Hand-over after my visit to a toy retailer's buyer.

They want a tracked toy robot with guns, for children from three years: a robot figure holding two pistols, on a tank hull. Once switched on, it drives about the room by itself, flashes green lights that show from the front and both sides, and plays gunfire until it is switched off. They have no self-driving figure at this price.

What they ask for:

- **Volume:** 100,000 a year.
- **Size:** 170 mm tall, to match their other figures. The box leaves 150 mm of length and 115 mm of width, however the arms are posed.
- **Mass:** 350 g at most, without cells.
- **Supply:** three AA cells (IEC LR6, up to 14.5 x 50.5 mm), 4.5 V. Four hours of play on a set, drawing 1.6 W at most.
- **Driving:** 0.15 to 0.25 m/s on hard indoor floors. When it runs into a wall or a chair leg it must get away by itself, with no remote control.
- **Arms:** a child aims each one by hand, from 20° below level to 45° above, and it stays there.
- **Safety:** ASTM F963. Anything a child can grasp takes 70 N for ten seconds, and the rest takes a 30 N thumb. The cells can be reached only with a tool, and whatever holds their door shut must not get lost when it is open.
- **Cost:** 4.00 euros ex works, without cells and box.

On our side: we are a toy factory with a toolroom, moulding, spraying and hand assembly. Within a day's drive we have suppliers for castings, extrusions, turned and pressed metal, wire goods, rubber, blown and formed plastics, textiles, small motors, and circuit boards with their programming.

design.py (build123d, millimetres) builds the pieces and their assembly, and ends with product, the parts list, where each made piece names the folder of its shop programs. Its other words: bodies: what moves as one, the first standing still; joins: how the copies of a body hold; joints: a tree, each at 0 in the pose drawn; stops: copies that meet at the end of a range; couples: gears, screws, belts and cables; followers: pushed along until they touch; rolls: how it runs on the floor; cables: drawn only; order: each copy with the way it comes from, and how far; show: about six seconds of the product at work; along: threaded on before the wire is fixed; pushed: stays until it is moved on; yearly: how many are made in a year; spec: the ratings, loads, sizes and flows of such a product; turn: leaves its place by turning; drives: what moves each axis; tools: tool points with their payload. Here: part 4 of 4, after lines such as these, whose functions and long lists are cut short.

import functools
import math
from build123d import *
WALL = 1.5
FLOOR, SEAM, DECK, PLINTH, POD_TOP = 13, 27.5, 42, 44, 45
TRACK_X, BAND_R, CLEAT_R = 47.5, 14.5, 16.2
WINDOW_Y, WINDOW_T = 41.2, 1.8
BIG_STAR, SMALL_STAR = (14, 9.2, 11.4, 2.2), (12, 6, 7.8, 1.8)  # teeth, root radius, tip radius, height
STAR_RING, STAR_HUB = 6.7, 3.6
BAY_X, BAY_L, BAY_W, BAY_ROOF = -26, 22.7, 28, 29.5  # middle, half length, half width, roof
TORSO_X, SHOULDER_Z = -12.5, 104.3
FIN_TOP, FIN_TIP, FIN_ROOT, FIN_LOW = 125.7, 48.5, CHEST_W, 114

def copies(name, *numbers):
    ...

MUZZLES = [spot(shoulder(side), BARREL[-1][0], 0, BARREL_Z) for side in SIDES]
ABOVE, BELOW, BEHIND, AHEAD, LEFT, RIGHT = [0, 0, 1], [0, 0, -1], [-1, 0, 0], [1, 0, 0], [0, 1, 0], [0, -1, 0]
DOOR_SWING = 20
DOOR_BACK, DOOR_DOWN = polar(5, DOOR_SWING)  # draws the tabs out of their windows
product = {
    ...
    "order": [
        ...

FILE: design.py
        {"put": ["@switch board"], "from": ABOVE, "travel": 35}, {"put": copies("Switch screw", 1, 2), "from": ABOVE, "travel": 30},
        *[{"put": [f"@{name} {k}"], "from": ABOVE, "travel": 40} for name in ("rear wheel", "window") for k in (1, 2)],
        {"put": [*copies("Lead plug", 3, 4, 5), "Load plug-2", "Harness plug-2"], "from": ABOVE, "travel": 20},
        {"put": ["@top"], "from": ABOVE, "travel": 40},
        {"put": copies("Hull screw", 1, 2, 3, 4, 5, 6), "from": BELOW, "travel": 42},
        {"put": [*copies("Cell", 1, 2, 3), *copies("Keeper washer", 1, 2)], "from": BELOW, "travel": 35},
        {"put": ["Battery door-1"], "turn": {"at": [BAY_X + BAY_L, 0, FLOOR], "axis": RIGHT, "angle": DOOR_SWING}, "path": [[-DOOR_BACK, 0, -DOOR_DOWN], [0, 0, -25]]},
        {"put": copies("Door screw", 1, 2), "from": BELOW, "travel": 22},
    ],
    "show": [
        {"light": True, "seconds": 0.4},
        {"move": {"spindle": 720, "right shoulder": -40, "left shoulder": 24}, "seconds": 1.8},
        {"move": {"spindle": 1080, "swivel": 360, "right shoulder": 25, "left shoulder": -17}, "seconds": 1.8},
        {"move": {"spindle": 1800, "right shoulder": -20, "left shoulder": 4}, "seconds": 1.6},
        {"move": {"right shoulder": 0, "left shoulder": 0}, "seconds": 0.6},
    ],
    "spec": {
        "size": [None, None, 170], "grams": 296,
        "volts": 4.5, "watts": 1.6, "run_hours": 4,
        "loads": [  # a child's abuse, for ten seconds: ASTM F963's pull of 70 N on all that can be grasped, and a thumb or a fingernail on the rest
            {"on": "Helmet front-1", "newtons": 70, "way": ABOVE},
            *[{"on": "Pistol right half-2", "newtons": 70, "way": way, "at": MUZZLES[1]} for way in (AHEAD, LEFT)],
            {"on": "Shoulder fin-2", "newtons": 70, "way": ABOVE, "at": (TORSO_X, FIN_TIP - WALL, FIN_TOP)},
            {"on": "Visor-1", "newtons": 30, "way": BEHIND},
            {"on": "Track window-2", "newtons": 70, "way": RIGHT, "at": (TRACK_X + STAR_RING, WINDOW_Y + WINDOW_T + BIG_STAR[3], SEAM)},
            {"on": "Battery door-1", "newtons": 30, "way": BELOW, "at": (BAY_X + BAY_L - 1, BAY_W - 1, FLOOR)},
        ],
    },
}
